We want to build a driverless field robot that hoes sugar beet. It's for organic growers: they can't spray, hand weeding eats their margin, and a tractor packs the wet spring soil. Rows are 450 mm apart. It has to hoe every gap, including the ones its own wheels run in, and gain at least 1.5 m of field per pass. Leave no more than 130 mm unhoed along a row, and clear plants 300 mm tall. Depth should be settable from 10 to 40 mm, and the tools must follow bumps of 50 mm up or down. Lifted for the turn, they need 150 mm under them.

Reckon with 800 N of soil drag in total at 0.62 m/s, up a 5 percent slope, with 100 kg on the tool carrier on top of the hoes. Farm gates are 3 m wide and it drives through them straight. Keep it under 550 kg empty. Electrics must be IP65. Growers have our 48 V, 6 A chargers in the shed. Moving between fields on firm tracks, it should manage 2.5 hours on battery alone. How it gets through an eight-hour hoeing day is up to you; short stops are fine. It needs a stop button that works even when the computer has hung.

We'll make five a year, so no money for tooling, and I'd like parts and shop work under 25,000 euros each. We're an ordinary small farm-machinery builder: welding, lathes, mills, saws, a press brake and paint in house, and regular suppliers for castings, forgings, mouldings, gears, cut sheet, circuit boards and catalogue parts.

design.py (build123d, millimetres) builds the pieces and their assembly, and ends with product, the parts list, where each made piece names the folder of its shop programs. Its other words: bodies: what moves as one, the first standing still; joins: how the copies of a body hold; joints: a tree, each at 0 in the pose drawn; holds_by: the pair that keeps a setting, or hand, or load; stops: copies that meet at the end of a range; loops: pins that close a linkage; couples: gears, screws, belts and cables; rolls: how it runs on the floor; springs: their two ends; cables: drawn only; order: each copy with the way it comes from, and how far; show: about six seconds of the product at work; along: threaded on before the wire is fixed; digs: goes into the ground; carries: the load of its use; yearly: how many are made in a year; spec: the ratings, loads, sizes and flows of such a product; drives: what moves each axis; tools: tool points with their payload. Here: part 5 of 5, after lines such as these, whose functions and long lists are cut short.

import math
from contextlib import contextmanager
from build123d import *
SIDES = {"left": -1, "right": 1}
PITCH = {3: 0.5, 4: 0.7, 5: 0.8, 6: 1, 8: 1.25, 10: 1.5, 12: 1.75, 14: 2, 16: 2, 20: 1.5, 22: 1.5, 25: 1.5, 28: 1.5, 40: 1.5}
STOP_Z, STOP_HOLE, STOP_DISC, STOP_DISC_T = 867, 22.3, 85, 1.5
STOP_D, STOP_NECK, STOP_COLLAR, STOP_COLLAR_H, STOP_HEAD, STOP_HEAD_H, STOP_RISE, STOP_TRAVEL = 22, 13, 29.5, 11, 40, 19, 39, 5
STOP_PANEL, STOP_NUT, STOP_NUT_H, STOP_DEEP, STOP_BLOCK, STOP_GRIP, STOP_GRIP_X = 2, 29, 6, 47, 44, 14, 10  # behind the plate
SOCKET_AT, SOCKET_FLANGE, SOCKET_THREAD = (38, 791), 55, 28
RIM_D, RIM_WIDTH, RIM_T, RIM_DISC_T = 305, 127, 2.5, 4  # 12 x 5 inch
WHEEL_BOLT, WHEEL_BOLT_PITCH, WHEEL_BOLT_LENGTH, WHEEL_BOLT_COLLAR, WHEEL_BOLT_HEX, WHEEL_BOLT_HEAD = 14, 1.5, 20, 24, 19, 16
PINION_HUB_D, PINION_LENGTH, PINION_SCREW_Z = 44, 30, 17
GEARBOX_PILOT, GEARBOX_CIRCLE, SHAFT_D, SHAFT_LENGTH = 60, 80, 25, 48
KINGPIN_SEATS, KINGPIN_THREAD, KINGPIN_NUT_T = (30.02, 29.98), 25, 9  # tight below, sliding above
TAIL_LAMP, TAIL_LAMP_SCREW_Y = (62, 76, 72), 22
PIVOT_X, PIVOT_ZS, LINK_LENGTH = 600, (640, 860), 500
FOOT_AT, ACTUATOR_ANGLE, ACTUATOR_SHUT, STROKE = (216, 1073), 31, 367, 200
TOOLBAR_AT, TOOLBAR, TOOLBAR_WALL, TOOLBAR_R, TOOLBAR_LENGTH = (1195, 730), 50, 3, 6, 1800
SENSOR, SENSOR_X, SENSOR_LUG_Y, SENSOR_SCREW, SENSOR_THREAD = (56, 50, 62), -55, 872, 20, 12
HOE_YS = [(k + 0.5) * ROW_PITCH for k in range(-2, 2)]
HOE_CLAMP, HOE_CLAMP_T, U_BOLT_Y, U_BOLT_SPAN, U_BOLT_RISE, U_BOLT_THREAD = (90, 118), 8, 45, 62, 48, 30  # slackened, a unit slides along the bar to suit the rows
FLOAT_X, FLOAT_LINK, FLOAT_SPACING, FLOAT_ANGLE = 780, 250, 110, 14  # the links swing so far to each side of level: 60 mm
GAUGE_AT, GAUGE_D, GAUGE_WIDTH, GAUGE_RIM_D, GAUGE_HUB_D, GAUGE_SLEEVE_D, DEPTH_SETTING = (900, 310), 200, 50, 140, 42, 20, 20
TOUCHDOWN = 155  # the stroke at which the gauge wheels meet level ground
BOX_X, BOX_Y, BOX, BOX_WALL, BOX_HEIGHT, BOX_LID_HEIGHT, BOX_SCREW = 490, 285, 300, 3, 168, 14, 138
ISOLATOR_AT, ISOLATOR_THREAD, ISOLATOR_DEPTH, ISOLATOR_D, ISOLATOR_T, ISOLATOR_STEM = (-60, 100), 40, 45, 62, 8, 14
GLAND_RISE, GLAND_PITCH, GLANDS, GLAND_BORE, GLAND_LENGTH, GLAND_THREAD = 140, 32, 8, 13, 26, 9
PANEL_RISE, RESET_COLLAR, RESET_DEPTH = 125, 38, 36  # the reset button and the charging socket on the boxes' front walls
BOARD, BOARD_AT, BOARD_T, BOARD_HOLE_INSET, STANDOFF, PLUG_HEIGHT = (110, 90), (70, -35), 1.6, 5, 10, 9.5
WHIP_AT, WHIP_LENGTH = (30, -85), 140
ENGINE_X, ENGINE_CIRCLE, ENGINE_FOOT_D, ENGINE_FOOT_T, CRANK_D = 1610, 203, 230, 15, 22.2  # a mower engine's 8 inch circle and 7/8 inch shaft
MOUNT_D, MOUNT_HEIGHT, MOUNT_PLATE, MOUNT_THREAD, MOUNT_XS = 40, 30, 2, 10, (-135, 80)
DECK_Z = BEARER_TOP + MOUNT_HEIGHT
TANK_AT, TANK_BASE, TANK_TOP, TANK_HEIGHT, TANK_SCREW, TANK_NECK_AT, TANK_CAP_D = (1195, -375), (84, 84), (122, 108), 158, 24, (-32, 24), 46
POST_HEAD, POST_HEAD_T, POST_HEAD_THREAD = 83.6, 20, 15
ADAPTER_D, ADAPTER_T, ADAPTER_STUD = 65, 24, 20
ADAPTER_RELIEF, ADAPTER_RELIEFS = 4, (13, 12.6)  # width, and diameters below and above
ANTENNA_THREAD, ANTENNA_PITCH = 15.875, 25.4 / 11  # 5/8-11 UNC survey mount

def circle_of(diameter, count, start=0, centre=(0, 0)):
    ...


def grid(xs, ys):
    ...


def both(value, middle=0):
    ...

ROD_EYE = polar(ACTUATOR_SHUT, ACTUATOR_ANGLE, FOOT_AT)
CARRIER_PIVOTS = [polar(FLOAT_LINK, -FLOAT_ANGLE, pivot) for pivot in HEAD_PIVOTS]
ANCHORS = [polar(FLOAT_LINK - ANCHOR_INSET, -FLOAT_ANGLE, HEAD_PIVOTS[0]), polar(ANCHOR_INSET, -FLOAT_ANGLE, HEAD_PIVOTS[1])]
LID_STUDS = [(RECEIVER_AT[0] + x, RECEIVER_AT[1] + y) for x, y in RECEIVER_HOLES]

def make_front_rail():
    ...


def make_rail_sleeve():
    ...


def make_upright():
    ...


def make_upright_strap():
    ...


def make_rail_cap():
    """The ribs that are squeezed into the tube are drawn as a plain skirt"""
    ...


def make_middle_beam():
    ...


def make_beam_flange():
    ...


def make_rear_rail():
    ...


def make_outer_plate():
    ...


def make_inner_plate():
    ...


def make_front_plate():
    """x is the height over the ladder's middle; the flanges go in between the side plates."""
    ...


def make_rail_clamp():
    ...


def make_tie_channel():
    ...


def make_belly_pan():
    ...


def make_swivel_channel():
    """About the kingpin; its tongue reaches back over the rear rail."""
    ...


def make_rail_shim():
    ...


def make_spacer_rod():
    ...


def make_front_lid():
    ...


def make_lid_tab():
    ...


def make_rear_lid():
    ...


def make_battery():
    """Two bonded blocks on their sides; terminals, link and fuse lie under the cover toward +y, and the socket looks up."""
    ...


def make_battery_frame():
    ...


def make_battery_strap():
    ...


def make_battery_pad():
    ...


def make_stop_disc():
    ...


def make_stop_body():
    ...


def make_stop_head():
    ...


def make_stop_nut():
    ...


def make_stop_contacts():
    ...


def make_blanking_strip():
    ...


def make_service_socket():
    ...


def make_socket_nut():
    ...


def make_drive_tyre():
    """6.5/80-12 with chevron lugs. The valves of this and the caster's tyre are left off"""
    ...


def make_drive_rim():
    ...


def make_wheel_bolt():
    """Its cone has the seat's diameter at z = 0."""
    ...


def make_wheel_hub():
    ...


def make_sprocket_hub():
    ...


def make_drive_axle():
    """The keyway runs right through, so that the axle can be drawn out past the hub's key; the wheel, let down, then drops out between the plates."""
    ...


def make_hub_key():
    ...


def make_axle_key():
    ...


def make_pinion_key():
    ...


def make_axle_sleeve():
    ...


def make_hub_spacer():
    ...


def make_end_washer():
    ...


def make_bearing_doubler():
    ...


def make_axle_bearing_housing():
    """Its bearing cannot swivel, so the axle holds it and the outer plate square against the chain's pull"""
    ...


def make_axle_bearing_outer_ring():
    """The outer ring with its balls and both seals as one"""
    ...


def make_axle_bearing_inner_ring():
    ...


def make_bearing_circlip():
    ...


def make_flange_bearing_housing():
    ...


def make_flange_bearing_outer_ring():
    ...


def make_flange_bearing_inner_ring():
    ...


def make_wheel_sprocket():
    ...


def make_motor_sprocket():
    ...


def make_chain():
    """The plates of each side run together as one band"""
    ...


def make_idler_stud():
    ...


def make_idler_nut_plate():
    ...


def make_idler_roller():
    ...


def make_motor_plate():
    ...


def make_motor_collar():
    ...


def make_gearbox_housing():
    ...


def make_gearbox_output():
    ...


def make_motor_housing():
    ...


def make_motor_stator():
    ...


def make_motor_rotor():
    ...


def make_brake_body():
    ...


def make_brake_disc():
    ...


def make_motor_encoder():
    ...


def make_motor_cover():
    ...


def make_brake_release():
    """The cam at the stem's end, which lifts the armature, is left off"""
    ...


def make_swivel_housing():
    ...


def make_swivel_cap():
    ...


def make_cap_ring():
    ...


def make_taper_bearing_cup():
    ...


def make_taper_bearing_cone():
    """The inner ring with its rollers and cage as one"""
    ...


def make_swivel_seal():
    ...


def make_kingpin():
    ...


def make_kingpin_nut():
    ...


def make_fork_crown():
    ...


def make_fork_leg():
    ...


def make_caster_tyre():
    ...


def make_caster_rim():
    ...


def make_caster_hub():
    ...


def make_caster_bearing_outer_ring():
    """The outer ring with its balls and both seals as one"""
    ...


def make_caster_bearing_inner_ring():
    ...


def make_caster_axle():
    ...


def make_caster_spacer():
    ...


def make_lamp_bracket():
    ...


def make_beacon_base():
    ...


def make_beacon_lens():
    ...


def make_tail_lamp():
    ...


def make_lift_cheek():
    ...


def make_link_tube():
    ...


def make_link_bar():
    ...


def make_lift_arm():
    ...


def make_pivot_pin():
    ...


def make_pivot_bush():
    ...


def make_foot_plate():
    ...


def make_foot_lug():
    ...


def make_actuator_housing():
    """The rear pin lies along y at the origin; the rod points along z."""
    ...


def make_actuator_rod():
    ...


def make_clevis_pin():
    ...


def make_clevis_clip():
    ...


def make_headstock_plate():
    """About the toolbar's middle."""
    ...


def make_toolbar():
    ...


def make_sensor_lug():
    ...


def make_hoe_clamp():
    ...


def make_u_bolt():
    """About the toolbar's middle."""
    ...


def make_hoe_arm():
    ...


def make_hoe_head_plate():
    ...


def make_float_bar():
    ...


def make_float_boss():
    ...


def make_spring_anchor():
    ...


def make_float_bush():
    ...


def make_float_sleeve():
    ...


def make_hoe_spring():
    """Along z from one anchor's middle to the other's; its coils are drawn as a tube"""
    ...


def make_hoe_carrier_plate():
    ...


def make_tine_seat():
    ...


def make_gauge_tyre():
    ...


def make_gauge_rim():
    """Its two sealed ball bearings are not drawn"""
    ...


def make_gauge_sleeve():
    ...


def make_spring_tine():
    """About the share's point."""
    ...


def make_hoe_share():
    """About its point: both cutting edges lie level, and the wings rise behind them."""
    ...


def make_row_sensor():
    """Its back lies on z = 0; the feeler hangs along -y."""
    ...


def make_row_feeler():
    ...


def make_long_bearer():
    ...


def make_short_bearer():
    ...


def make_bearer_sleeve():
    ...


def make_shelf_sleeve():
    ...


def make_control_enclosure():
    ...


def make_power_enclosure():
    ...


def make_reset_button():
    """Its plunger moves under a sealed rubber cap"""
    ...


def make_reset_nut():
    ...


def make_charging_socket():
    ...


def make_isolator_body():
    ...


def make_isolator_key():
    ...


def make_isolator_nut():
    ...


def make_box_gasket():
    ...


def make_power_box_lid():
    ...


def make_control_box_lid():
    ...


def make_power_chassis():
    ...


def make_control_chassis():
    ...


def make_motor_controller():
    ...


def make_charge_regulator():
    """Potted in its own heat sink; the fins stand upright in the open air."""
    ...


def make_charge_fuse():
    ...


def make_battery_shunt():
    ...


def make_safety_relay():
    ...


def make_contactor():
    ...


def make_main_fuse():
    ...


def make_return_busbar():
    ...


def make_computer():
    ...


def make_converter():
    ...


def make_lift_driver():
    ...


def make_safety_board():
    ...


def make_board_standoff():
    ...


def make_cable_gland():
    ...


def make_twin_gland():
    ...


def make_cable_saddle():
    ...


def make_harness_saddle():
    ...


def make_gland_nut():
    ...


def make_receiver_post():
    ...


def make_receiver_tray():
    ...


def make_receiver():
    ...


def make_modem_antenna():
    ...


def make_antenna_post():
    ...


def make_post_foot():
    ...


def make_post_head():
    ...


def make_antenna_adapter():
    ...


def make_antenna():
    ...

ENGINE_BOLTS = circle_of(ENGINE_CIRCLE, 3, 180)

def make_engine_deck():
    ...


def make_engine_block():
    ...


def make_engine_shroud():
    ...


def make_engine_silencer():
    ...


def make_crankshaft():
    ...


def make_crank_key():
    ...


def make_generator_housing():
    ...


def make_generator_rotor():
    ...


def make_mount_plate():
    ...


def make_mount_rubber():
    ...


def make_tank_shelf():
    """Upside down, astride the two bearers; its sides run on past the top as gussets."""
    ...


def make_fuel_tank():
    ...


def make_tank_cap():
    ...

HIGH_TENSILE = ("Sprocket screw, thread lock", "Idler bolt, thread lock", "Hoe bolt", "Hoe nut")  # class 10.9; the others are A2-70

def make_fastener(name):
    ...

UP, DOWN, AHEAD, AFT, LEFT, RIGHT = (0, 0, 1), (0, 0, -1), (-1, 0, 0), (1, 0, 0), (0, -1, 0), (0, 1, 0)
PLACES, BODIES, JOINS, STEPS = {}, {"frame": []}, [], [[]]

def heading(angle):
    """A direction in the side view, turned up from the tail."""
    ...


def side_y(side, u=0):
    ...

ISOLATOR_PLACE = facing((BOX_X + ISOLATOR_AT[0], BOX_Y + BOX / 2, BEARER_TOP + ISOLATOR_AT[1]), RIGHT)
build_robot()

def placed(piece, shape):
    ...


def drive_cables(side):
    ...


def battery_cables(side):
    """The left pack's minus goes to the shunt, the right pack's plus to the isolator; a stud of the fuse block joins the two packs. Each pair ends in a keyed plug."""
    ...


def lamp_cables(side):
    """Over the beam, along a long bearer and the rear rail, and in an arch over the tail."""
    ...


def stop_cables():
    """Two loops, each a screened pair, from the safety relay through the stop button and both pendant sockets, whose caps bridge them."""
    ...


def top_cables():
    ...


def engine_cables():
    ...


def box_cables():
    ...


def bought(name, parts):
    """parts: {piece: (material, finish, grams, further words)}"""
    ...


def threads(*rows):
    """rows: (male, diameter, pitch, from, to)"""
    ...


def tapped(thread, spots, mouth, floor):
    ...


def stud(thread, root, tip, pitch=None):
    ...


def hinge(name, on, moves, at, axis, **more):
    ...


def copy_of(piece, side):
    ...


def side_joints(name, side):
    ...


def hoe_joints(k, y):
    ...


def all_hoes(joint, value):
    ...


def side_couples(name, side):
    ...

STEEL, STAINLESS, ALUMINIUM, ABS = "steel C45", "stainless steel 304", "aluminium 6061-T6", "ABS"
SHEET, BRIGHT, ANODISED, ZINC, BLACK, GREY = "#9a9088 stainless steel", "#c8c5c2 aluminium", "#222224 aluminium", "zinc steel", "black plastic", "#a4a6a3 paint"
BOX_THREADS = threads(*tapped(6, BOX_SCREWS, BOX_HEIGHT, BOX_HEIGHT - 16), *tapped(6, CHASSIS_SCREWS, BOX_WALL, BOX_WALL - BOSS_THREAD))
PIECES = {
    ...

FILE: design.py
    **bought("emergency stop button 22 mm, 40 mm head, twist release, 2 NC in a sealed housing with two cord grips, IP67", {
        "Stop body": ("PA6", "#d8b820 plastic", 14, threads(stud(STOP_D, 0, -STOP_NECK))), "Stop head": ("PA6", "#d02a3c plastic", 18),
        "Stop nut": ("PA6", BLACK, 3, threads(*tapped(STOP_D, [(0, 0)], -STOP_PANEL, -STOP_PANEL - STOP_NUT_H))), "Stop contacts": ("PA6", BLACK, 60)}),
    **bought("panel socket IP67, 7 pins, with a bridging dust cap, for the hand pendant", {"Service socket": ("PA6", "#2a2520 plastic", 45, threads(stud(SOCKET_THREAD, 0, -20)))}),
    **bought("panel nut M28 x 1.5", {"Socket nut": ("PA6", BLACK, 5, threads(*tapped(SOCKET_THREAD, [(0, 0)], 0, 6)))}),
    **bought("wheel 6.5/80-12, lugged pneumatic tyre on a 12 x 5 rim, 5 cone-seated holes on 140", {"Drive tyre": ("rubber NR", "#332d2a rubber", 8500), "Drive rim": ("mild steel S235", "#4a4440 paint", 5200)}),
    **bought("oval flanged bearing unit UCFL207, shaft 35, bolts 130 apart", {
        "Flange bearing housing": ("cast iron", "#4b4036 paint", 770), "Flange bearing outer ring": ("bearing steel 100Cr6", "steel", 264), "Flange bearing inner ring": ("bearing steel 100Cr6", "steel", 216)}),
    **bought("double-row angular contact ball bearing 3207-2RS, 35 x 72 x 27, sealed on both sides and greased for life", {
        "Axle bearing outer ring": ("bearing steel 100Cr6", "steel", 315), "Axle bearing inner ring": ("bearing steel 100Cr6", "steel", 125)}),
    **bought("bore circlip DIN 472 72 x 2.5, groove 75 x 2.65", {"Bearing circlip": ("spring steel", ZINC, 20, {"flexible": True})}),
    **bought("wheel bolt M14 x 1.5 with 60 degree cone seat, class 10.9", {"Wheel bolt": ("bolt steel 23MnB4", ZINC, 60, threads(stud(WHEEL_BOLT, -RIM_DISC_T - WHEEL_BOLT_PITCH, -WHEEL_BOLT_LENGTH, WHEEL_BOLT_PITCH)))}),
    **bought("parallel key DIN6885 B 10 x 8 x 63", {"Hub key": (STEEL, "steel", 39)}),
    **bought("parallel key DIN6885 B 10 x 8 x 36", {"Axle key": (STEEL, "steel", 23)}),
    **bought("parallel key DIN6885 A 8 x 7 x 32", {"Pinion key": (STEEL, "steel", 13)}),
    **bought("square key ANSI B17.1, 3/16 x 3/16 x 1 1/4 inch, round ends", {"Crank key": (STEEL, "steel", 6)}),
    **bought("sprocket 10A-1, 12 hardened teeth, bore 25, keyway 8", {"Motor sprocket": (STEEL, "blackened steel", 300, threads((False, 6, 1, (0, -PINION_HUB_D / 2, PINION_SCREW_Z), (0, -SHAFT_D / 2, PINION_SCREW_Z))))}),
    **bought("roller chain 530, 15.875 x 9.53, sealed and greased for life, breaking load 38 kN, 90 links", {"Chain": (STEEL, "#4a3a34 steel", 1700)}),
    **bought("brushless servo motor 48 V 750 W 3000 rpm, IP67, with planetary gearbox 60:1, spring brake 24 V 2.5 N m with hand release, and encoder 1024", {
        "Gearbox housing": (STEEL, "#38322f paint", 3100, threads(*tapped(8, circle_of(GEARBOX_CIRCLE, 4), 0, -16))), "Gearbox output": (STEEL, "steel", 1700),
        "Motor housing": (ALUMINIUM, "#38322f paint", 780), "Motor stator": ("electrical steel M270-35A", "copper", 1900), "Motor rotor": (STEEL, "steel", 1300),
        "Brake body": (STEEL, "blackened steel", 950), "Brake disc": (STEEL, "steel", 120), "Brake release": (STEEL, ZINC, 40), "Motor encoder": ("PBT-GF30", BLACK, 60), "Motor cover": (ALUMINIUM, "#38322f paint", 260)}),
    **bought("taper roller bearing 30206, 30 x 62 x 17.25", {"Taper bearing cup": ("bearing steel 100Cr6", "steel", 76), "Taper bearing cone": ("bearing steel 100Cr6", "steel", 154)}),
    **bought("rotary shaft seal 40 x 62 x 7, type A, nbr", {"Swivel seal": ("rubber NBR", "black rubber", 27)}),
    **bought("self-locking slotted round nut GUK M25 x 1.5", {"Kingpin nut": (STEEL, ZINC, 42, threads(*tapped(KINGPIN_THREAD, [(0, 0)], 0, KINGPIN_NUT_T)))}),
    **bought("spoked wheel 20 x 4 with pneumatic tyre, hub for two 6204-2RS bearings", {
        "Caster tyre": ("rubber NR", "#4a3c36 rubber", 1900), "Caster rim": (ALUMINIUM, "#5c4f8c paint", 1400), "Caster hub": (ALUMINIUM, "#4a4642 paint", 1100)}),
    **bought("LED beacon 24 V 3 W, amber, IP67", {"Beacon base": ("PA6", "#23262e plastic", 70), "Beacon lens": ("PC", "#e08a3c plastic", 45)}),
    **bought("LED tail lamp 24 V 2 W, red, IP67", {"Tail lamp": ("PC", "#a83c38 plastic", 160, threads(*tapped(5, grid([0], both(TAIL_LAMP_SCREW_Y)), 0, 12)))}),
    **bought("flanged plain bush 20 x 23 x 21.5, flange 30, plastic", {"Pivot bush": ("PA6-GF30", "#55585a plastic", 4)}),
    **bought("flanged plain bush 14 x 16 x 12, flange 22, plastic", {"Float bush": ("PA6-GF30", "#55585a plastic", 1)}),
    **bought("square U-bolt M10 for a 50 mm tube, class 8.8", {"U-bolt": ("bolt steel 23MnB4", ZINC, 130, threads(*[(True, 10, PITCH[10], (x, 0, U_BOLT_RISE - U_BOLT_THREAD), (x, 0, U_BOLT_RISE)) for x in both(U_BOLT_SPAN / 2)]))}),
    **bought("extension spring 3 x 22, 167 free inside its hooks, 2.7 N/mm, initial tension 40 N, galvanised", {"Hoe spring": ("spring steel", ZINC, 150)}),
    **bought("S-shaped spring tine 32 x 10, 300 high, hardened and tempered, for two M10 bolts", {"Spring tine": ("spring steel", "#2a2a2a paint", 1450)}),
    **bought("bolt-on hoe sweep 340 x 4, hardened boron steel, holes 45 apart", {"Hoe share": ("wear steel 450 HB", "#2a2a2a paint", 660)}),
    **bought("gauge wheel 200 x 50, hollow rubber tyre, sealed ball bearings, axle sleeve 60 long for M8", {
        "Gauge tyre": ("rubber NR", "#332d2a rubber", 520), "Gauge rim": ("PP", BLACK, 330), "Gauge sleeve": ("mild steel S235", ZINC, 120)}),
    **bought("linear actuator 24 V 75 W, 2500 N, 3000 N peak, 7 mm/s, stroke 200, self-locking lead screw, with limit switches and potentiometer, IP66", {
        "Actuator housing": (ALUMINIUM, "#dfe2e6 aluminium", 1200), "Actuator rod": (STAINLESS, "stainless steel", 450)}),
    **bought("clevis pin 10 x 28 with groove", {"Clevis pin": (STAINLESS, "stainless steel", 21)}),
    **bought("row feeler with centring spring and angle sensor 24 V 0.5 W, 0 to 10 V, IP67", {
        "Row sensor": ("PA6-GF30", "#34443c plastic", 260, threads(*tapped(6, grid([0], both(SENSOR_SCREW)), 0, SENSOR_THREAD))), "Row feeler": ("acetal (POM)", "#8c8680 plastic", 56)}),
    **bought("die-cast enclosure 300 x 300 x 182, IP66, with feet and breather, drilled for eight glands", {"Control enclosure": ("aluminium A380", GREY, 2750, BOX_THREADS)}),
    **bought("die-cast enclosure 300 x 300 x 182, IP66, with feet and breather, drilled for eight glands and a switch", {"Power enclosure": ("aluminium A380", GREY, 2750, BOX_THREADS)}),
    **bought("battery isolator switch 58 V 200 A, M40 barrel with gasket, IP67", {
        "Isolator body": ("PA6-GF30", BLACK, 170, threads(stud(ISOLATOR_THREAD, 0, -ISOLATOR_DEPTH))), "Isolator key": ("PA6", "#d02a3c plastic", 20), "Isolator nut": ("PA6", BLACK, 8, threads(*tapped(ISOLATOR_THREAD, [(0, 0)], 0, 7)))}),
    **bought("lid for the enclosure 300 x 300", {"Power box lid": ("aluminium A380", GREY, 880)}),
    **bought("lid for the enclosure 300 x 300, drilled to order", {"Control box lid": ("aluminium A380", GREY, 920, threads((False, 12, 1, (*WHIP_AT, BOX_LID_HEIGHT), (*WHIP_AT, 0)), *tapped(6, LID_STUDS, BOX_LID_HEIGHT, BOX_WALL)))}),
    **bought("lid gasket for the enclosure 300 x 300, EPDM", {"Box gasket": ("rubber EPDM", "black rubber", 8)}),
    **bought("cable gland M20 x 1.5, IP68", {"Cable gland": ("PA6", BLACK, 11, threads(stud(20, 0, -GLAND_THREAD)))}),
    **bought("cable gland M20 x 1.5, IP68, with an insert for two cables of 6 mm", {"Twin gland": ("PA6", BLACK, 12, threads(stud(20, 0, -GLAND_THREAD)))}),
    **bought("self-adhesive cable saddle 16, UV-stable", {"Cable saddle": ("PA6", BLACK, 1)}),
    **bought("self-adhesive cable saddle 56, UV-stable", {"Harness saddle": ("PA6", BLACK, 2)}),
    **bought("brushless motor controller 48 V, 20 A, 45 A peak, CAN, with precharge", {"Motor controller": (ALUMINIUM, ANODISED, 420)}),
    **bought("three-phase rectifier and regulator for 48 V lead-acid, 37 A, finned, IP67, with a shunt input that limits the charging current", {"Charge regulator": (ALUMINIUM, ANODISED, 1900)}),
    **bought("current shunt 100 A 50 mV, on a covered base", {"Battery shunt": ("PBT-GF30 V0", BLACK, 90)}),
    **bought("fuse block 58 V, MIDI 50 A and 10 A, with through terminals", {"Charge fuse": ("PBT-GF30 V0", BLACK, 90)}),
    **bought("keyed panel socket 60 V 16 A, IP67, with dust cap, for a 48 V 6 A mains charger", {"Charging socket": ("PA6", "#2a2520 plastic", 50, threads(stud(SOCKET_THREAD, 0, -20)))}),
    **bought("safety relay 24 V 2.5 W, two channels with cross-fault detection, monitored reset and feedback loop, three safety contacts 6 A", {"Safety relay": ("PA6 V0", "#d8b820 plastic", 190)}),
    **bought("push button 22 mm with rubber cap, 1 NO, 24 V 1 A, IP67", {
        "Reset button": ("PA6", "#8a8c8c plastic", 30, threads(stud(STOP_D, 0, -RESET_DEPTH))), "Reset nut": ("PA6", BLACK, 3, threads(*tapped(STOP_D, [(0, 0)], 0, STOP_NUT_H)))}),
    **bought("contactor 48 V 100 A with mirror contact, coil 24 V 6 W", {"Contactor": ("PBT-GF30 V0", BLACK, 380)}),
    **bought("fuse block 58 V, MIDI 60 A with a 10 A branch and two spare studs", {"Main fuse": ("PBT-GF30 V0", BLACK, 110)}),
    **bought("covered busbar 150 A, 6 studs", {"Return busbar": ("PBT-GF30 V0", BLACK, 140)}),
    **bought("fanless vehicle computer 24 V 15 W, CAN, tilt sensor, modem and radio stop receiver", {"Computer": (ALUMINIUM, ANODISED, 750)}),
    **bought("DC/DC converter 48 V to 24 V 240 W", {"Converter": (ALUMINIUM, "aluminium", 450)}),
    **bought("DC motor driver 24 V 10 A, CAN", {"Lift driver": (ALUMINIUM, ANODISED, 160)}),
    **bought("hexagon standoff M3 x 10, male and female", {"Board standoff": ("brass C360", "brass", 2, threads(stud(3, 0, -5), *tapped(3, [(0, 0)], STANDOFF, STANDOFF - 7)))}),
    **bought("RTK satellite receiver for two antennas, 24 V 4 W, IP67", {"Receiver": (ALUMINIUM, "#7d8b96 paint", 650)}),
    **bought("whip antenna for modem and radio stop, M12 stud with sealed foot", {"Modem antenna": ("ASA", "#c9c4bc plastic", 60, threads(stud(12, 0, -BOX_LID_HEIGHT, 1)))}),
    **bought("GNSS survey antenna 185 mm, 5/8-11 mount, TNC", {"Antenna": ("ASA", "#f0eaec plastic", 520, threads((False, ANTENNA_THREAD, ANTENNA_PITCH, (0, 0, 0), (0, 0, ADAPTER_STUD + 4))))}),
    **bought("petrol engine 3.3 kW at 3600 rpm, vertical shaft 22.2, recoil start", {
        "Engine block": ("aluminium A380", "#3a3632 paint", 5600, threads(*tapped(8, ENGINE_BOLTS, 0, ENGINE_FOOT_T))), "Engine shroud": ("PP", "#35353a plastic", 1300),
        "Engine silencer": ("mild steel S235", "#b4adb2 steel", 800), "Crankshaft": ("ductile iron", "steel", 4300)}),
    **bought("permanent-magnet generator 2 kW 48 V at 3600 rpm, hollow shaft 22.2", {"Generator housing": ("aluminium A356", "#3a3632 paint", 6800), "Generator rotor": (STEEL, "steel", 3700)}),
    **bought("rubber buffer 40 x 30, M8 inside at both ends", {"Mount plate": ("mild steel S235", ZINC, 24, threads(*tapped(8, [(0, 0)], 0, MOUNT_THREAD))), "Mount rubber": ("rubber NR", "black rubber", 36)}),
    **bought("fuel tank 1.7 l with vented cap, strainer and M6 inserts", {"Fuel tank": ("HDPE", "#f0e6c8 plastic", 330, threads(*tapped(6, grid(both(TANK_SCREW), both(TANK_SCREW)), 0, 12))), "Tank cap": ("PA6", "#3a3430 plastic", 30)}),
}
for name in HIGH_TENSILE:
    PIECES[name].update(material="bolt steel 23MnB4", finish=ZINC)
PIECES["Antenna adapter"].update(threads(stud(16, -ADAPTER_RELIEF, -ADAPTER_STUD), stud(ANTENNA_THREAD, ADAPTER_T + ADAPTER_RELIEF, ADAPTER_T + ADAPTER_STUD, ANTENNA_PITCH)))
PIECES["Post head"].update(threads(*tapped(16, [(0, 0)], POST_HEAD_T, 0)))

if __name__ == "__main__":
    assembly = Compound(children=[
        *placed("Front rail", make_front_rail()),  # Front rail
        *placed("Rail sleeve", make_rail_sleeve()),  # Rail sleeve
        *placed("Upright", make_upright()),  # Upright
        *placed("Upright strap", make_upright_strap()),  # Upright strap
        *placed("Foot plate", make_foot_plate()),  # Foot plate
        *placed("Foot lug", make_foot_lug()),  # Foot lug
        *placed("Frame bolt", make_fastener("Frame bolt")),  # Frame bolt
        *placed("Lock nut", make_fastener("Lock nut")),  # Lock nut
        *placed("Foot bolt", make_fastener("Foot bolt")),  # Foot bolt
        *placed("Outer plate", make_outer_plate()),  # Outer plate
        *placed("Axle bearing housing", make_axle_bearing_housing()),  # Axle bearing housing
        *placed("Axle bearing outer ring", make_axle_bearing_outer_ring()),  # Axle bearing outer ring
        *placed("Axle bearing inner ring", make_axle_bearing_inner_ring()),  # Axle bearing inner ring
        *placed("Bearing circlip", make_bearing_circlip()),  # Bearing circlip
        *placed("Bearing doubler", make_bearing_doubler()),  # Bearing doubler
        *placed("Flange bearing housing", make_flange_bearing_housing()),  # Flange bearing housing
        *placed("Flange bearing outer ring", make_flange_bearing_outer_ring()),  # Flange bearing outer ring
        *placed("Flange bearing inner ring", make_flange_bearing_inner_ring()),  # Flange bearing inner ring
        *placed("Bearing bolt", make_fastener("Bearing bolt")),  # Bearing bolt
        *placed("Bearing nut", make_fastener("Bearing nut")),  # Bearing nut
        *placed("Motor plate", make_motor_plate()),  # Motor plate
        *placed("Plate screw", make_fastener("Plate screw")),  # Plate screw
        *placed("Idler stud", make_idler_stud()),  # Idler stud
        *placed("Idler roller", make_idler_roller()),  # Idler roller
        *placed("Idler washer", make_fastener("Idler washer")),  # Idler washer
        *placed("Idler bolt, thread lock", make_fastener("Idler bolt, thread lock")),  # Idler bolt, thread lock
        *placed("Idler nut plate", make_idler_nut_plate()),  # Idler nut plate
        *placed("Front plate", make_front_plate()),  # Front plate
        *placed("Stop disc", make_stop_disc()),  # Stop disc
        *placed("Stop body", make_stop_body()),  # Stop body
        *placed("Stop head", make_stop_head()),  # Stop head
        *placed("Stop nut", make_stop_nut()),  # Stop nut
        *placed("Stop contacts", make_stop_contacts()),  # Stop contacts
        *placed("Service socket", make_service_socket()),  # Service socket
        *placed("Socket nut", make_socket_nut()),  # Socket nut
        *placed("Rail clamp", make_rail_clamp()),  # Rail clamp
        *placed("Tie channel", make_tie_channel()),  # Tie channel
        *placed("Belly pan", make_belly_pan()),  # Belly pan
        *placed("Battery frame", make_battery_frame()),  # Battery frame
        *placed("Battery", make_battery()),  # Battery
        *placed("Battery strap", make_battery_strap()),  # Battery strap
        *placed("Battery pad", make_battery_pad()),  # Battery pad
        *placed("Strap screw", make_fastener("Strap screw")),  # Strap screw
        *placed("Swivel housing", make_swivel_housing()),  # Swivel housing
        *placed("Taper bearing cup", make_taper_bearing_cup()),  # Taper bearing cup
        *placed("Taper bearing cone", make_taper_bearing_cone()),  # Taper bearing cone
        *placed("Swivel seal", make_swivel_seal()),  # Swivel seal
        *placed("Swivel channel", make_swivel_channel()),  # Swivel channel
        *placed("Cap screw, thread lock", make_fastener("Cap screw, thread lock")),  # Cap screw, thread lock
        *placed("Spacer rod", make_spacer_rod()),  # Spacer rod
        *placed("Fixing screw, thread lock", make_fastener("Fixing screw, thread lock")),  # Fixing screw, thread lock
        *placed("Drive tyre", make_drive_tyre()),  # Drive tyre
        *placed("Drive rim", make_drive_rim()),  # Drive rim
        *placed("Drive axle", make_drive_axle()),  # Drive axle
        *placed("Hub key", make_hub_key()),  # Hub key
        *placed("Wheel hub", make_wheel_hub()),  # Wheel hub
        *placed("Hub spacer", make_hub_spacer()),  # Hub spacer
        *placed("Wheel bolt", make_wheel_bolt()),  # Wheel bolt
        *placed("Axle sleeve", make_axle_sleeve()),  # Axle sleeve
        *placed("Inner plate", make_inner_plate()),  # Inner plate
        *placed("Twin gland", make_twin_gland()),  # Twin gland
        *placed("Gland nut", make_gland_nut()),  # Gland nut
        *placed("Axle key", make_axle_key()),  # Axle key
        *placed("Fork crown", make_fork_crown()),  # Fork crown
        *placed("Fork leg", make_fork_leg()),  # Fork leg
        *placed("Kingpin", make_kingpin()),  # Kingpin
        *placed("Caster tyre", make_caster_tyre()),  # Caster tyre
        *placed("Caster rim", make_caster_rim()),  # Caster rim
        *placed("Caster hub", make_caster_hub()),  # Caster hub
        *placed("Caster bearing outer ring", make_caster_bearing_outer_ring()),  # Caster bearing outer ring
        *placed("Caster bearing inner ring", make_caster_bearing_inner_ring()),  # Caster bearing inner ring
        *placed("Caster axle", make_caster_axle()),  # Caster axle
        *placed("Caster spacer", make_caster_spacer()),  # Caster spacer
        *placed("Pin screw, thread lock", make_fastener("Pin screw, thread lock")),  # Pin screw, thread lock
        *placed("Kingpin nut", make_kingpin_nut()),  # Kingpin nut
        *placed("Cap ring", make_cap_ring()),  # Cap ring
        *placed("Swivel cap", make_swivel_cap()),  # Swivel cap
        *placed("Sprocket hub", make_sprocket_hub()),  # Sprocket hub
        *placed("Wheel sprocket", make_wheel_sprocket()),  # Wheel sprocket
        *placed("Sprocket screw, thread lock", make_fastener("Sprocket screw, thread lock")),  # Sprocket screw, thread lock
        *placed("End washer", make_end_washer()),  # End washer
        *placed("Axle screw, thread lock", make_fastener("Axle screw, thread lock")),  # Axle screw, thread lock
        *placed("Gearbox housing", make_gearbox_housing()),  # Gearbox housing
        *placed("Motor housing", make_motor_housing()),  # Motor housing
        *placed("Motor stator", make_motor_stator()),  # Motor stator
        *placed("Brake body", make_brake_body()),  # Brake body
        *placed("Motor encoder", make_motor_encoder()),  # Motor encoder
        *placed("Motor cover", make_motor_cover()),  # Motor cover
        *placed("Gearbox output", make_gearbox_output()),  # Gearbox output
        *placed("Motor rotor", make_motor_rotor()),  # Motor rotor
        *placed("Brake disc", make_brake_disc()),  # Brake disc
        *placed("Brake release", make_brake_release()),  # Brake release
        *placed("Motor collar", make_motor_collar()),  # Motor collar
        *placed("Collar screw, thread lock", make_fastener("Collar screw, thread lock")),  # Collar screw, thread lock
        *placed("Pinion key", make_pinion_key()),  # Pinion key

        *placed("Motor sprocket", make_motor_sprocket()),  # Motor sprocket
        *placed("Set screw, thread lock", make_fastener("Set screw, thread lock")),  # Set screw, thread lock
        *placed("Middle beam", make_middle_beam()),  # Middle beam
        *placed("Lift cheek", make_lift_cheek()),  # Lift cheek
        *placed("Beam flange", make_beam_flange()),  # Beam flange
        *placed("Blanking strip", make_blanking_strip()),  # Blanking strip
        *placed("Cable gland", make_cable_gland()),  # Cable gland
        *placed("Rear rail", make_rear_rail()),  # Rear rail
        *placed("Beam screw, thread lock", make_fastener("Beam screw, thread lock")),  # Beam screw, thread lock
        *placed("Rail shim", make_rail_shim()),  # Rail shim
        *placed("Chain", make_chain()),  # Chain
        *placed("Link bar", make_link_bar()),  # Link bar
        *placed("Link tube", make_link_tube()),  # Link tube
        *placed("Lift arm", make_lift_arm()),  # Lift arm
        *placed("Pivot bush", make_pivot_bush()),  # Pivot bush
        *placed("Pivot pin", make_pivot_pin()),  # Pivot pin
        *placed("Toolbar", make_toolbar()),  # Toolbar
        *placed("Headstock plate", make_headstock_plate()),  # Headstock plate
        *placed("Sensor lug", make_sensor_lug()),  # Sensor lug
        *placed("Cable saddle", make_cable_saddle()),  # Cable saddle
        *placed("Row sensor", make_row_sensor()),  # Row sensor
        *placed("Row feeler", make_row_feeler()),  # Row feeler
        *placed("Post screw, thread lock", make_fastener("Post screw, thread lock")),  # Post screw, thread lock
        *placed("Actuator housing", make_actuator_housing()),  # Actuator housing
        *placed("Actuator rod", make_actuator_rod()),  # Actuator rod
        *placed("Clevis pin", make_clevis_pin()),  # Clevis pin
        *placed("Clevis clip", make_clevis_clip()),  # Clevis clip
        *placed("Hoe clamp", make_hoe_clamp()),  # Hoe clamp
        *placed("Hoe arm", make_hoe_arm()),  # Hoe arm
        *placed("Hoe head plate", make_hoe_head_plate()),  # Hoe head plate
        *placed("U-bolt", make_u_bolt()),  # U-bolt
        *placed("Hoe nut", make_fastener("Hoe nut")),  # Hoe nut
        *placed("Float bar", make_float_bar()),  # Float bar
        *placed("Float boss", make_float_boss()),  # Float boss
        *placed("Spring anchor", make_spring_anchor()),  # Spring anchor
        *placed("Float bush", make_float_bush()),  # Float bush
        *placed("Float sleeve", make_float_sleeve()),  # Float sleeve
        *placed("Pivot bolt", make_fastener("Pivot bolt")),  # Pivot bolt
        *placed("Hoe spring", make_hoe_spring()),  # Hoe spring
        *placed("Tine seat", make_tine_seat()),  # Tine seat
        *placed("Hoe carrier plate", make_hoe_carrier_plate()),  # Hoe carrier plate
        *placed("Spring tine", make_spring_tine()),  # Spring tine
        *placed("Hoe bolt", make_fastener("Hoe bolt")),  # Hoe bolt
        *placed("Hoe share", make_hoe_share()),  # Hoe share
        *placed("Share screw", make_fastener("Share screw")),  # Share screw
        *placed("Gauge tyre", make_gauge_tyre()),  # Gauge tyre
        *placed("Gauge rim", make_gauge_rim()),  # Gauge rim
        *placed("Gauge sleeve", make_gauge_sleeve()),  # Gauge sleeve
        *placed("Long bearer", make_long_bearer()),  # Long bearer
        *placed("Bearer sleeve", make_bearer_sleeve()),  # Bearer sleeve
        *placed("Shelf sleeve", make_shelf_sleeve()),  # Shelf sleeve
        *placed("Short bearer", make_short_bearer()),  # Short bearer
        *placed("Bearer bolt", make_fastener("Bearer bolt")),  # Bearer bolt
        *placed("Mount plate", make_mount_plate()),  # Mount plate
        *placed("Mount rubber", make_mount_rubber()),  # Mount rubber
        *placed("Washer", make_fastener("Washer")),  # Washer
        *placed("Mount bolt, thread lock", make_fastener("Mount bolt, thread lock")),  # Mount bolt, thread lock
        *placed("Engine deck", make_engine_deck()),  # Engine deck
        *placed("Engine block", make_engine_block()),  # Engine block
        *placed("Engine shroud", make_engine_shroud()),  # Engine shroud
        *placed("Engine silencer", make_engine_silencer()),  # Engine silencer
        *placed("Crankshaft", make_crankshaft()),  # Crankshaft
        *placed("Crank key", make_crank_key()),  # Crank key
        *placed("Generator housing", make_generator_housing()),  # Generator housing
        *placed("Generator rotor", make_generator_rotor()),  # Generator rotor
        *placed("Engine screw, thread lock", make_fastener("Engine screw, thread lock")),  # Engine screw, thread lock
        *placed("Short screw, thread lock", make_fastener("Short screw, thread lock")),  # Short screw, thread lock
        *placed("Tank shelf", make_tank_shelf()),  # Tank shelf
        *placed("Fuel tank", make_fuel_tank()),  # Fuel tank
        *placed("Tank cap", make_tank_cap()),  # Tank cap
        *placed("Tank screw, thread lock", make_fastener("Tank screw, thread lock")),  # Tank screw, thread lock
        *placed("Charge regulator", make_charge_regulator()),  # Charge regulator
        *placed("Cross bolt", make_fastener("Cross bolt")),  # Cross bolt
        *placed("Control enclosure", make_control_enclosure()),  # Control enclosure
        *placed("Control chassis", make_control_chassis()),  # Control chassis
        *placed("Computer", make_computer()),  # Computer
        *placed("Converter", make_converter()),  # Converter
        *placed("Lift driver", make_lift_driver()),  # Lift driver
        *placed("Safety relay", make_safety_relay()),  # Safety relay
        *placed("Unit screw, thread lock", make_fastener("Unit screw, thread lock")),  # Unit screw, thread lock
        *placed("Board standoff", make_board_standoff()),  # Board standoff
        *placed("Safety board", make_safety_board()),  # Safety board
        *placed("Board screw, thread lock", make_fastener("Board screw, thread lock")),  # Board screw, thread lock
        *placed("Reset button", make_reset_button()),  # Reset button
        *placed("Reset nut", make_reset_nut()),  # Reset nut
        *placed("Box bolt", make_fastener("Box bolt")),  # Box bolt
        *placed("Power enclosure", make_power_enclosure()),  # Power enclosure
        *placed("Power chassis", make_power_chassis()),  # Power chassis
        *placed("Motor controller", make_motor_controller()),  # Motor controller
        *placed("Contactor", make_contactor()),  # Contactor
        *placed("Main fuse", make_main_fuse()),  # Main fuse
        *placed("Charge fuse", make_charge_fuse()),  # Charge fuse
        *placed("Return busbar", make_return_busbar()),  # Return busbar
        *placed("Battery shunt", make_battery_shunt()),  # Battery shunt
        *placed("Charging socket", make_charging_socket()),  # Charging socket
        *placed("Isolator body", make_isolator_body()),  # Isolator body
        *placed("Isolator key", make_isolator_key()),  # Isolator key
        *placed("Isolator nut", make_isolator_nut()),  # Isolator nut
        *placed("Control box lid", make_control_box_lid()),  # Control box lid
        *placed("Box gasket", make_box_gasket()),  # Box gasket
        *placed("Post stud, thread lock", make_fastener("Post stud, thread lock")),  # Post stud, thread lock
        *placed("Receiver post", make_receiver_post()),  # Receiver post
        *placed("Receiver tray", make_receiver_tray()),  # Receiver tray
        *placed("Receiver", make_receiver()),  # Receiver
        *placed("Small screw, nylon patch", make_fastener("Small screw, nylon patch")),  # Small screw, nylon patch
        *placed("Modem antenna", make_modem_antenna()),  # Modem antenna
        *placed("Power box lid", make_power_box_lid()),  # Power box lid
        *placed("Box screw", make_fastener("Box screw")),  # Box screw
        *placed("Post foot", make_post_foot()),  # Post foot
        *placed("Antenna post", make_antenna_post()),  # Antenna post
        *placed("Post head", make_post_head()),  # Post head
        *placed("Antenna adapter", make_antenna_adapter()),  # Antenna adapter
        *placed("Antenna", make_antenna()),  # Antenna
        *placed("Lamp bracket", make_lamp_bracket()),  # Lamp bracket
        *placed("Tail lamp", make_tail_lamp()),  # Tail lamp
        *placed("Beacon base", make_beacon_base()),  # Beacon base
        *placed("Beacon lens", make_beacon_lens()),  # Beacon lens
        *placed("Front lid", make_front_lid()),  # Front lid
        *placed("Rear lid", make_rear_lid()),  # Rear lid
        *placed("Lid screw, thread lock", make_fastener("Lid screw, thread lock")),  # Lid screw, thread lock
        *placed("Lid tab", make_lid_tab()),  # Lid tab
        *placed("Rail cap", make_rail_cap()),  # Rail cap
        *placed("Harness saddle", make_harness_saddle()),  # Harness saddle
    ])

product = {
    "name": "Autonomous agricultural field robot",
    "yearly": 5,
    "pieces": PIECES,
    "bodies": BODIES,
    "joins": JOINS,
    "joints": [
        hinge("upper link", "frame", "upper link", (PIVOT_X, 0, PIVOT_ZS[1]), RIGHT),
        hinge("lower link", "frame", "lower link", (PIVOT_X, 0, PIVOT_ZS[0]), RIGHT),
        hinge("toolbar", "upper link", "toolbar", (PIVOT_X + LINK_LENGTH, 0, PIVOT_ZS[1]), RIGHT),
        hinge("actuator", "frame", "actuator", (FOOT_AT[0], 0, FOOT_AT[1]), RIGHT),
        {"name": "lift", "type": "slide", "on": "actuator", "moves": "actuator rod", "at": [ROD_EYE[0], 0, ROD_EYE[1]], "axis": list(heading(ACTUATOR_ANGLE)), "range": [0, STROKE]},
        *[joint for k, y in enumerate(HOE_YS) for joint in hoe_joints(k, y)],
        *[joint for name, side in SIDES.items() for joint in side_joints(name, side)],
        hinge("isolator", "frame", "isolator key", ISOLATOR_PLACE.position, RIGHT, range=[0, 90], holds_by=["Isolator body-1", "Isolator key-1"]),
        hinge("engine", "frame", "crank", (ENGINE_X, -BOX_Y, DECK_Z), UP),
        {"name": "stop button", "type": "slide", "on": "frame", "moves": "stop head", "at": [-20, side_y(-1), STOP_Z], "axis": list(AFT), "range": [0, STOP_TRAVEL], "holds_by": ["Stop body-1", "Stop head-1"]}],
    "loops": [{"between": ["lower link", "toolbar"], "at": [PIVOT_X + LINK_LENGTH, 0, PIVOT_ZS[0]], "axis": list(RIGHT)},
              {"between": ["actuator rod", "upper link"], "at": [ROD_EYE[0], 0, ROD_EYE[1]], "axis": list(RIGHT)},
              *[{"between": [f"hoe {k + 1} lower link", f"hoe {k + 1}"], "at": [CARRIER_PIVOTS[1][0], y, CARRIER_PIVOTS[1][1]], "axis": list(RIGHT)} for k, y in enumerate(HOE_YS)]],
    "stops": [{"joint": f"hoe {k + 1} float", "at": at, "between": [f"Float bar-{4 * k + 1}", other]}
              for k in range(len(HOE_YS)) for at, other in ((0, f"Float sleeve-{5 * k + 5}"), (2 * FLOAT_ANGLE, f"Hoe arm-{k + 1}"))],
    # Each spring pulls with 140 to 265 N, which adds 60 to 90 N to the weight on its gauge wheel.
    "springs": [{"copy": f"Hoe spring-{k + 1}", "from": [f"hoe {k + 1} lower link", [ANCHORS[1][0], y, ANCHORS[1][1]]], "to": [f"hoe {k + 1} upper link", [ANCHORS[0][0], y, ANCHORS[0][1]]]} for k, y in enumerate(HOE_YS)],
    "couples": [couple for name, side in SIDES.items() for couple in side_couples(name, side)],
    "rolls": {"along": list(AHEAD), "wheels": [[f"{name} {joint}", copy_of(tyre, side)] for name, side in SIDES.items() for joint, tyre in (("drive", "Drive tyre"), ("caster", "Caster tyre"))]},
    # A wheel gets 2.39 N m x 60 x 31 / 12, less 19 % of losses, at 0.62 m/s; its controller limits the peak to where the tyre slips.
    "drives": [*[{"joint": f"{name} drive", "by": [copy_of("Motor stator", side), copy_of("Motor rotor", side)], "rated": 300, "peak": 400, "speed": 116, "brake": True} for name, side in SIDES.items()],
               {"joint": "lift", "by": ["Actuator housing-1", "Actuator rod-1"], "rated": 2500, "peak": 3000, "speed": 7, "brake": True}],
    "tools": [{"on": "Toolbar-1", "at": [TOOLBAR_AT[0], 0, TOOLBAR_AT[1]], "payload_kg": 100}],
    "carries": [{"on": [f"Hoe share-{k + 1}" for k in range(len(HOE_YS))], "newtons": 800, "way": list(AFT)}],
    "digs": [f"{piece}-{k + 1}" for piece in ("Spring tine", "Hoe share") for k in range(len(HOE_YS))],
    # 48 V: two 24 V packs in series, each with a 70 A fuse, through the isolator and the 60 A main fuse (10 mm2); the return passes the shunt.
    # The generator (37 A, regulator, 50 A fuse, 6 mm2) and the charging socket (10 A fuse) feed the battery's side of the isolator: with the key off every load is dead, and the engine stops.
    # The regulator reads the shunt through a pair in its cable, and lowers its voltage so that no more than 6 A go into the battery.
    # 48 V drive rail behind two contactors in series: for each wheel motor a controller of 20 A, 45 A peak (4 x 4 mm2); its encoder and brake are on the grey lead beside it.
    # 24 V, 10 A from the converter, behind a 10 A fuse: computer, receiver and its two antennas, safety relay, safety board.
    # The safety relay watches both channels of the stop button and pendant sockets. It closes only on the reset button, and only if both contactors' mirror contacts show them open.
    # Its first contact is the lift driver's only supply (actuator and its potentiometer, 24 V, 4 A peak).
    # Its second feeds the 24 V stop rail, 2 A: both contactor coils, both brakes and the ignition relay, each switched by the safety board.
    # The safety board also switches the lamps and reads the row feelers; CAN joins it to the computer, the controllers and the lift driver.
    # A cable of several cores is drawn as one line, without its lugs, plugs and ties; brakes, coils, mirror contacts and CAN share the grey link between the boxes
    "cables": [*box_cables(), *stop_cables(), *top_cables(), *engine_cables(), *[run for side in SIDES.values() for runs in (drive_cables, battery_cables, lamp_cables) for run in runs(side)]],
    "order": STEPS[0],
    "show": [{"move": {"lift": TOUCHDOWN}, "seconds": 0.9}, {"move": {"lift": STROKE, **all_hoes("float", FLOAT_ANGLE)}, "seconds": 0.4},
             {"move": {"roll": 1500, **all_hoes("wheel", round(math.degrees(1500 / (GAUGE_D / 2))))}, "seconds": 2.5, "steady": True},
             {"move": {"lift": TOUCHDOWN, **all_hoes("float", 0)}, "seconds": 0.3}, {"move": {"lift": 0}, "seconds": 0.8},
             {"move": {"left swivel": 60, "right swivel": 60}, "seconds": 1.3}],
    # The IP number is that of the boxes, motors, sensors and lamps; engine, chains and battery bays are open. The hours are for travel on the batteries alone; hoeing needs the engine
    "spec": {"grams": 415000, "size": [2260, 2670, 1400], "volts": 48, "watts": 1900, "ip": 65, "run_hours": 2.5},
}
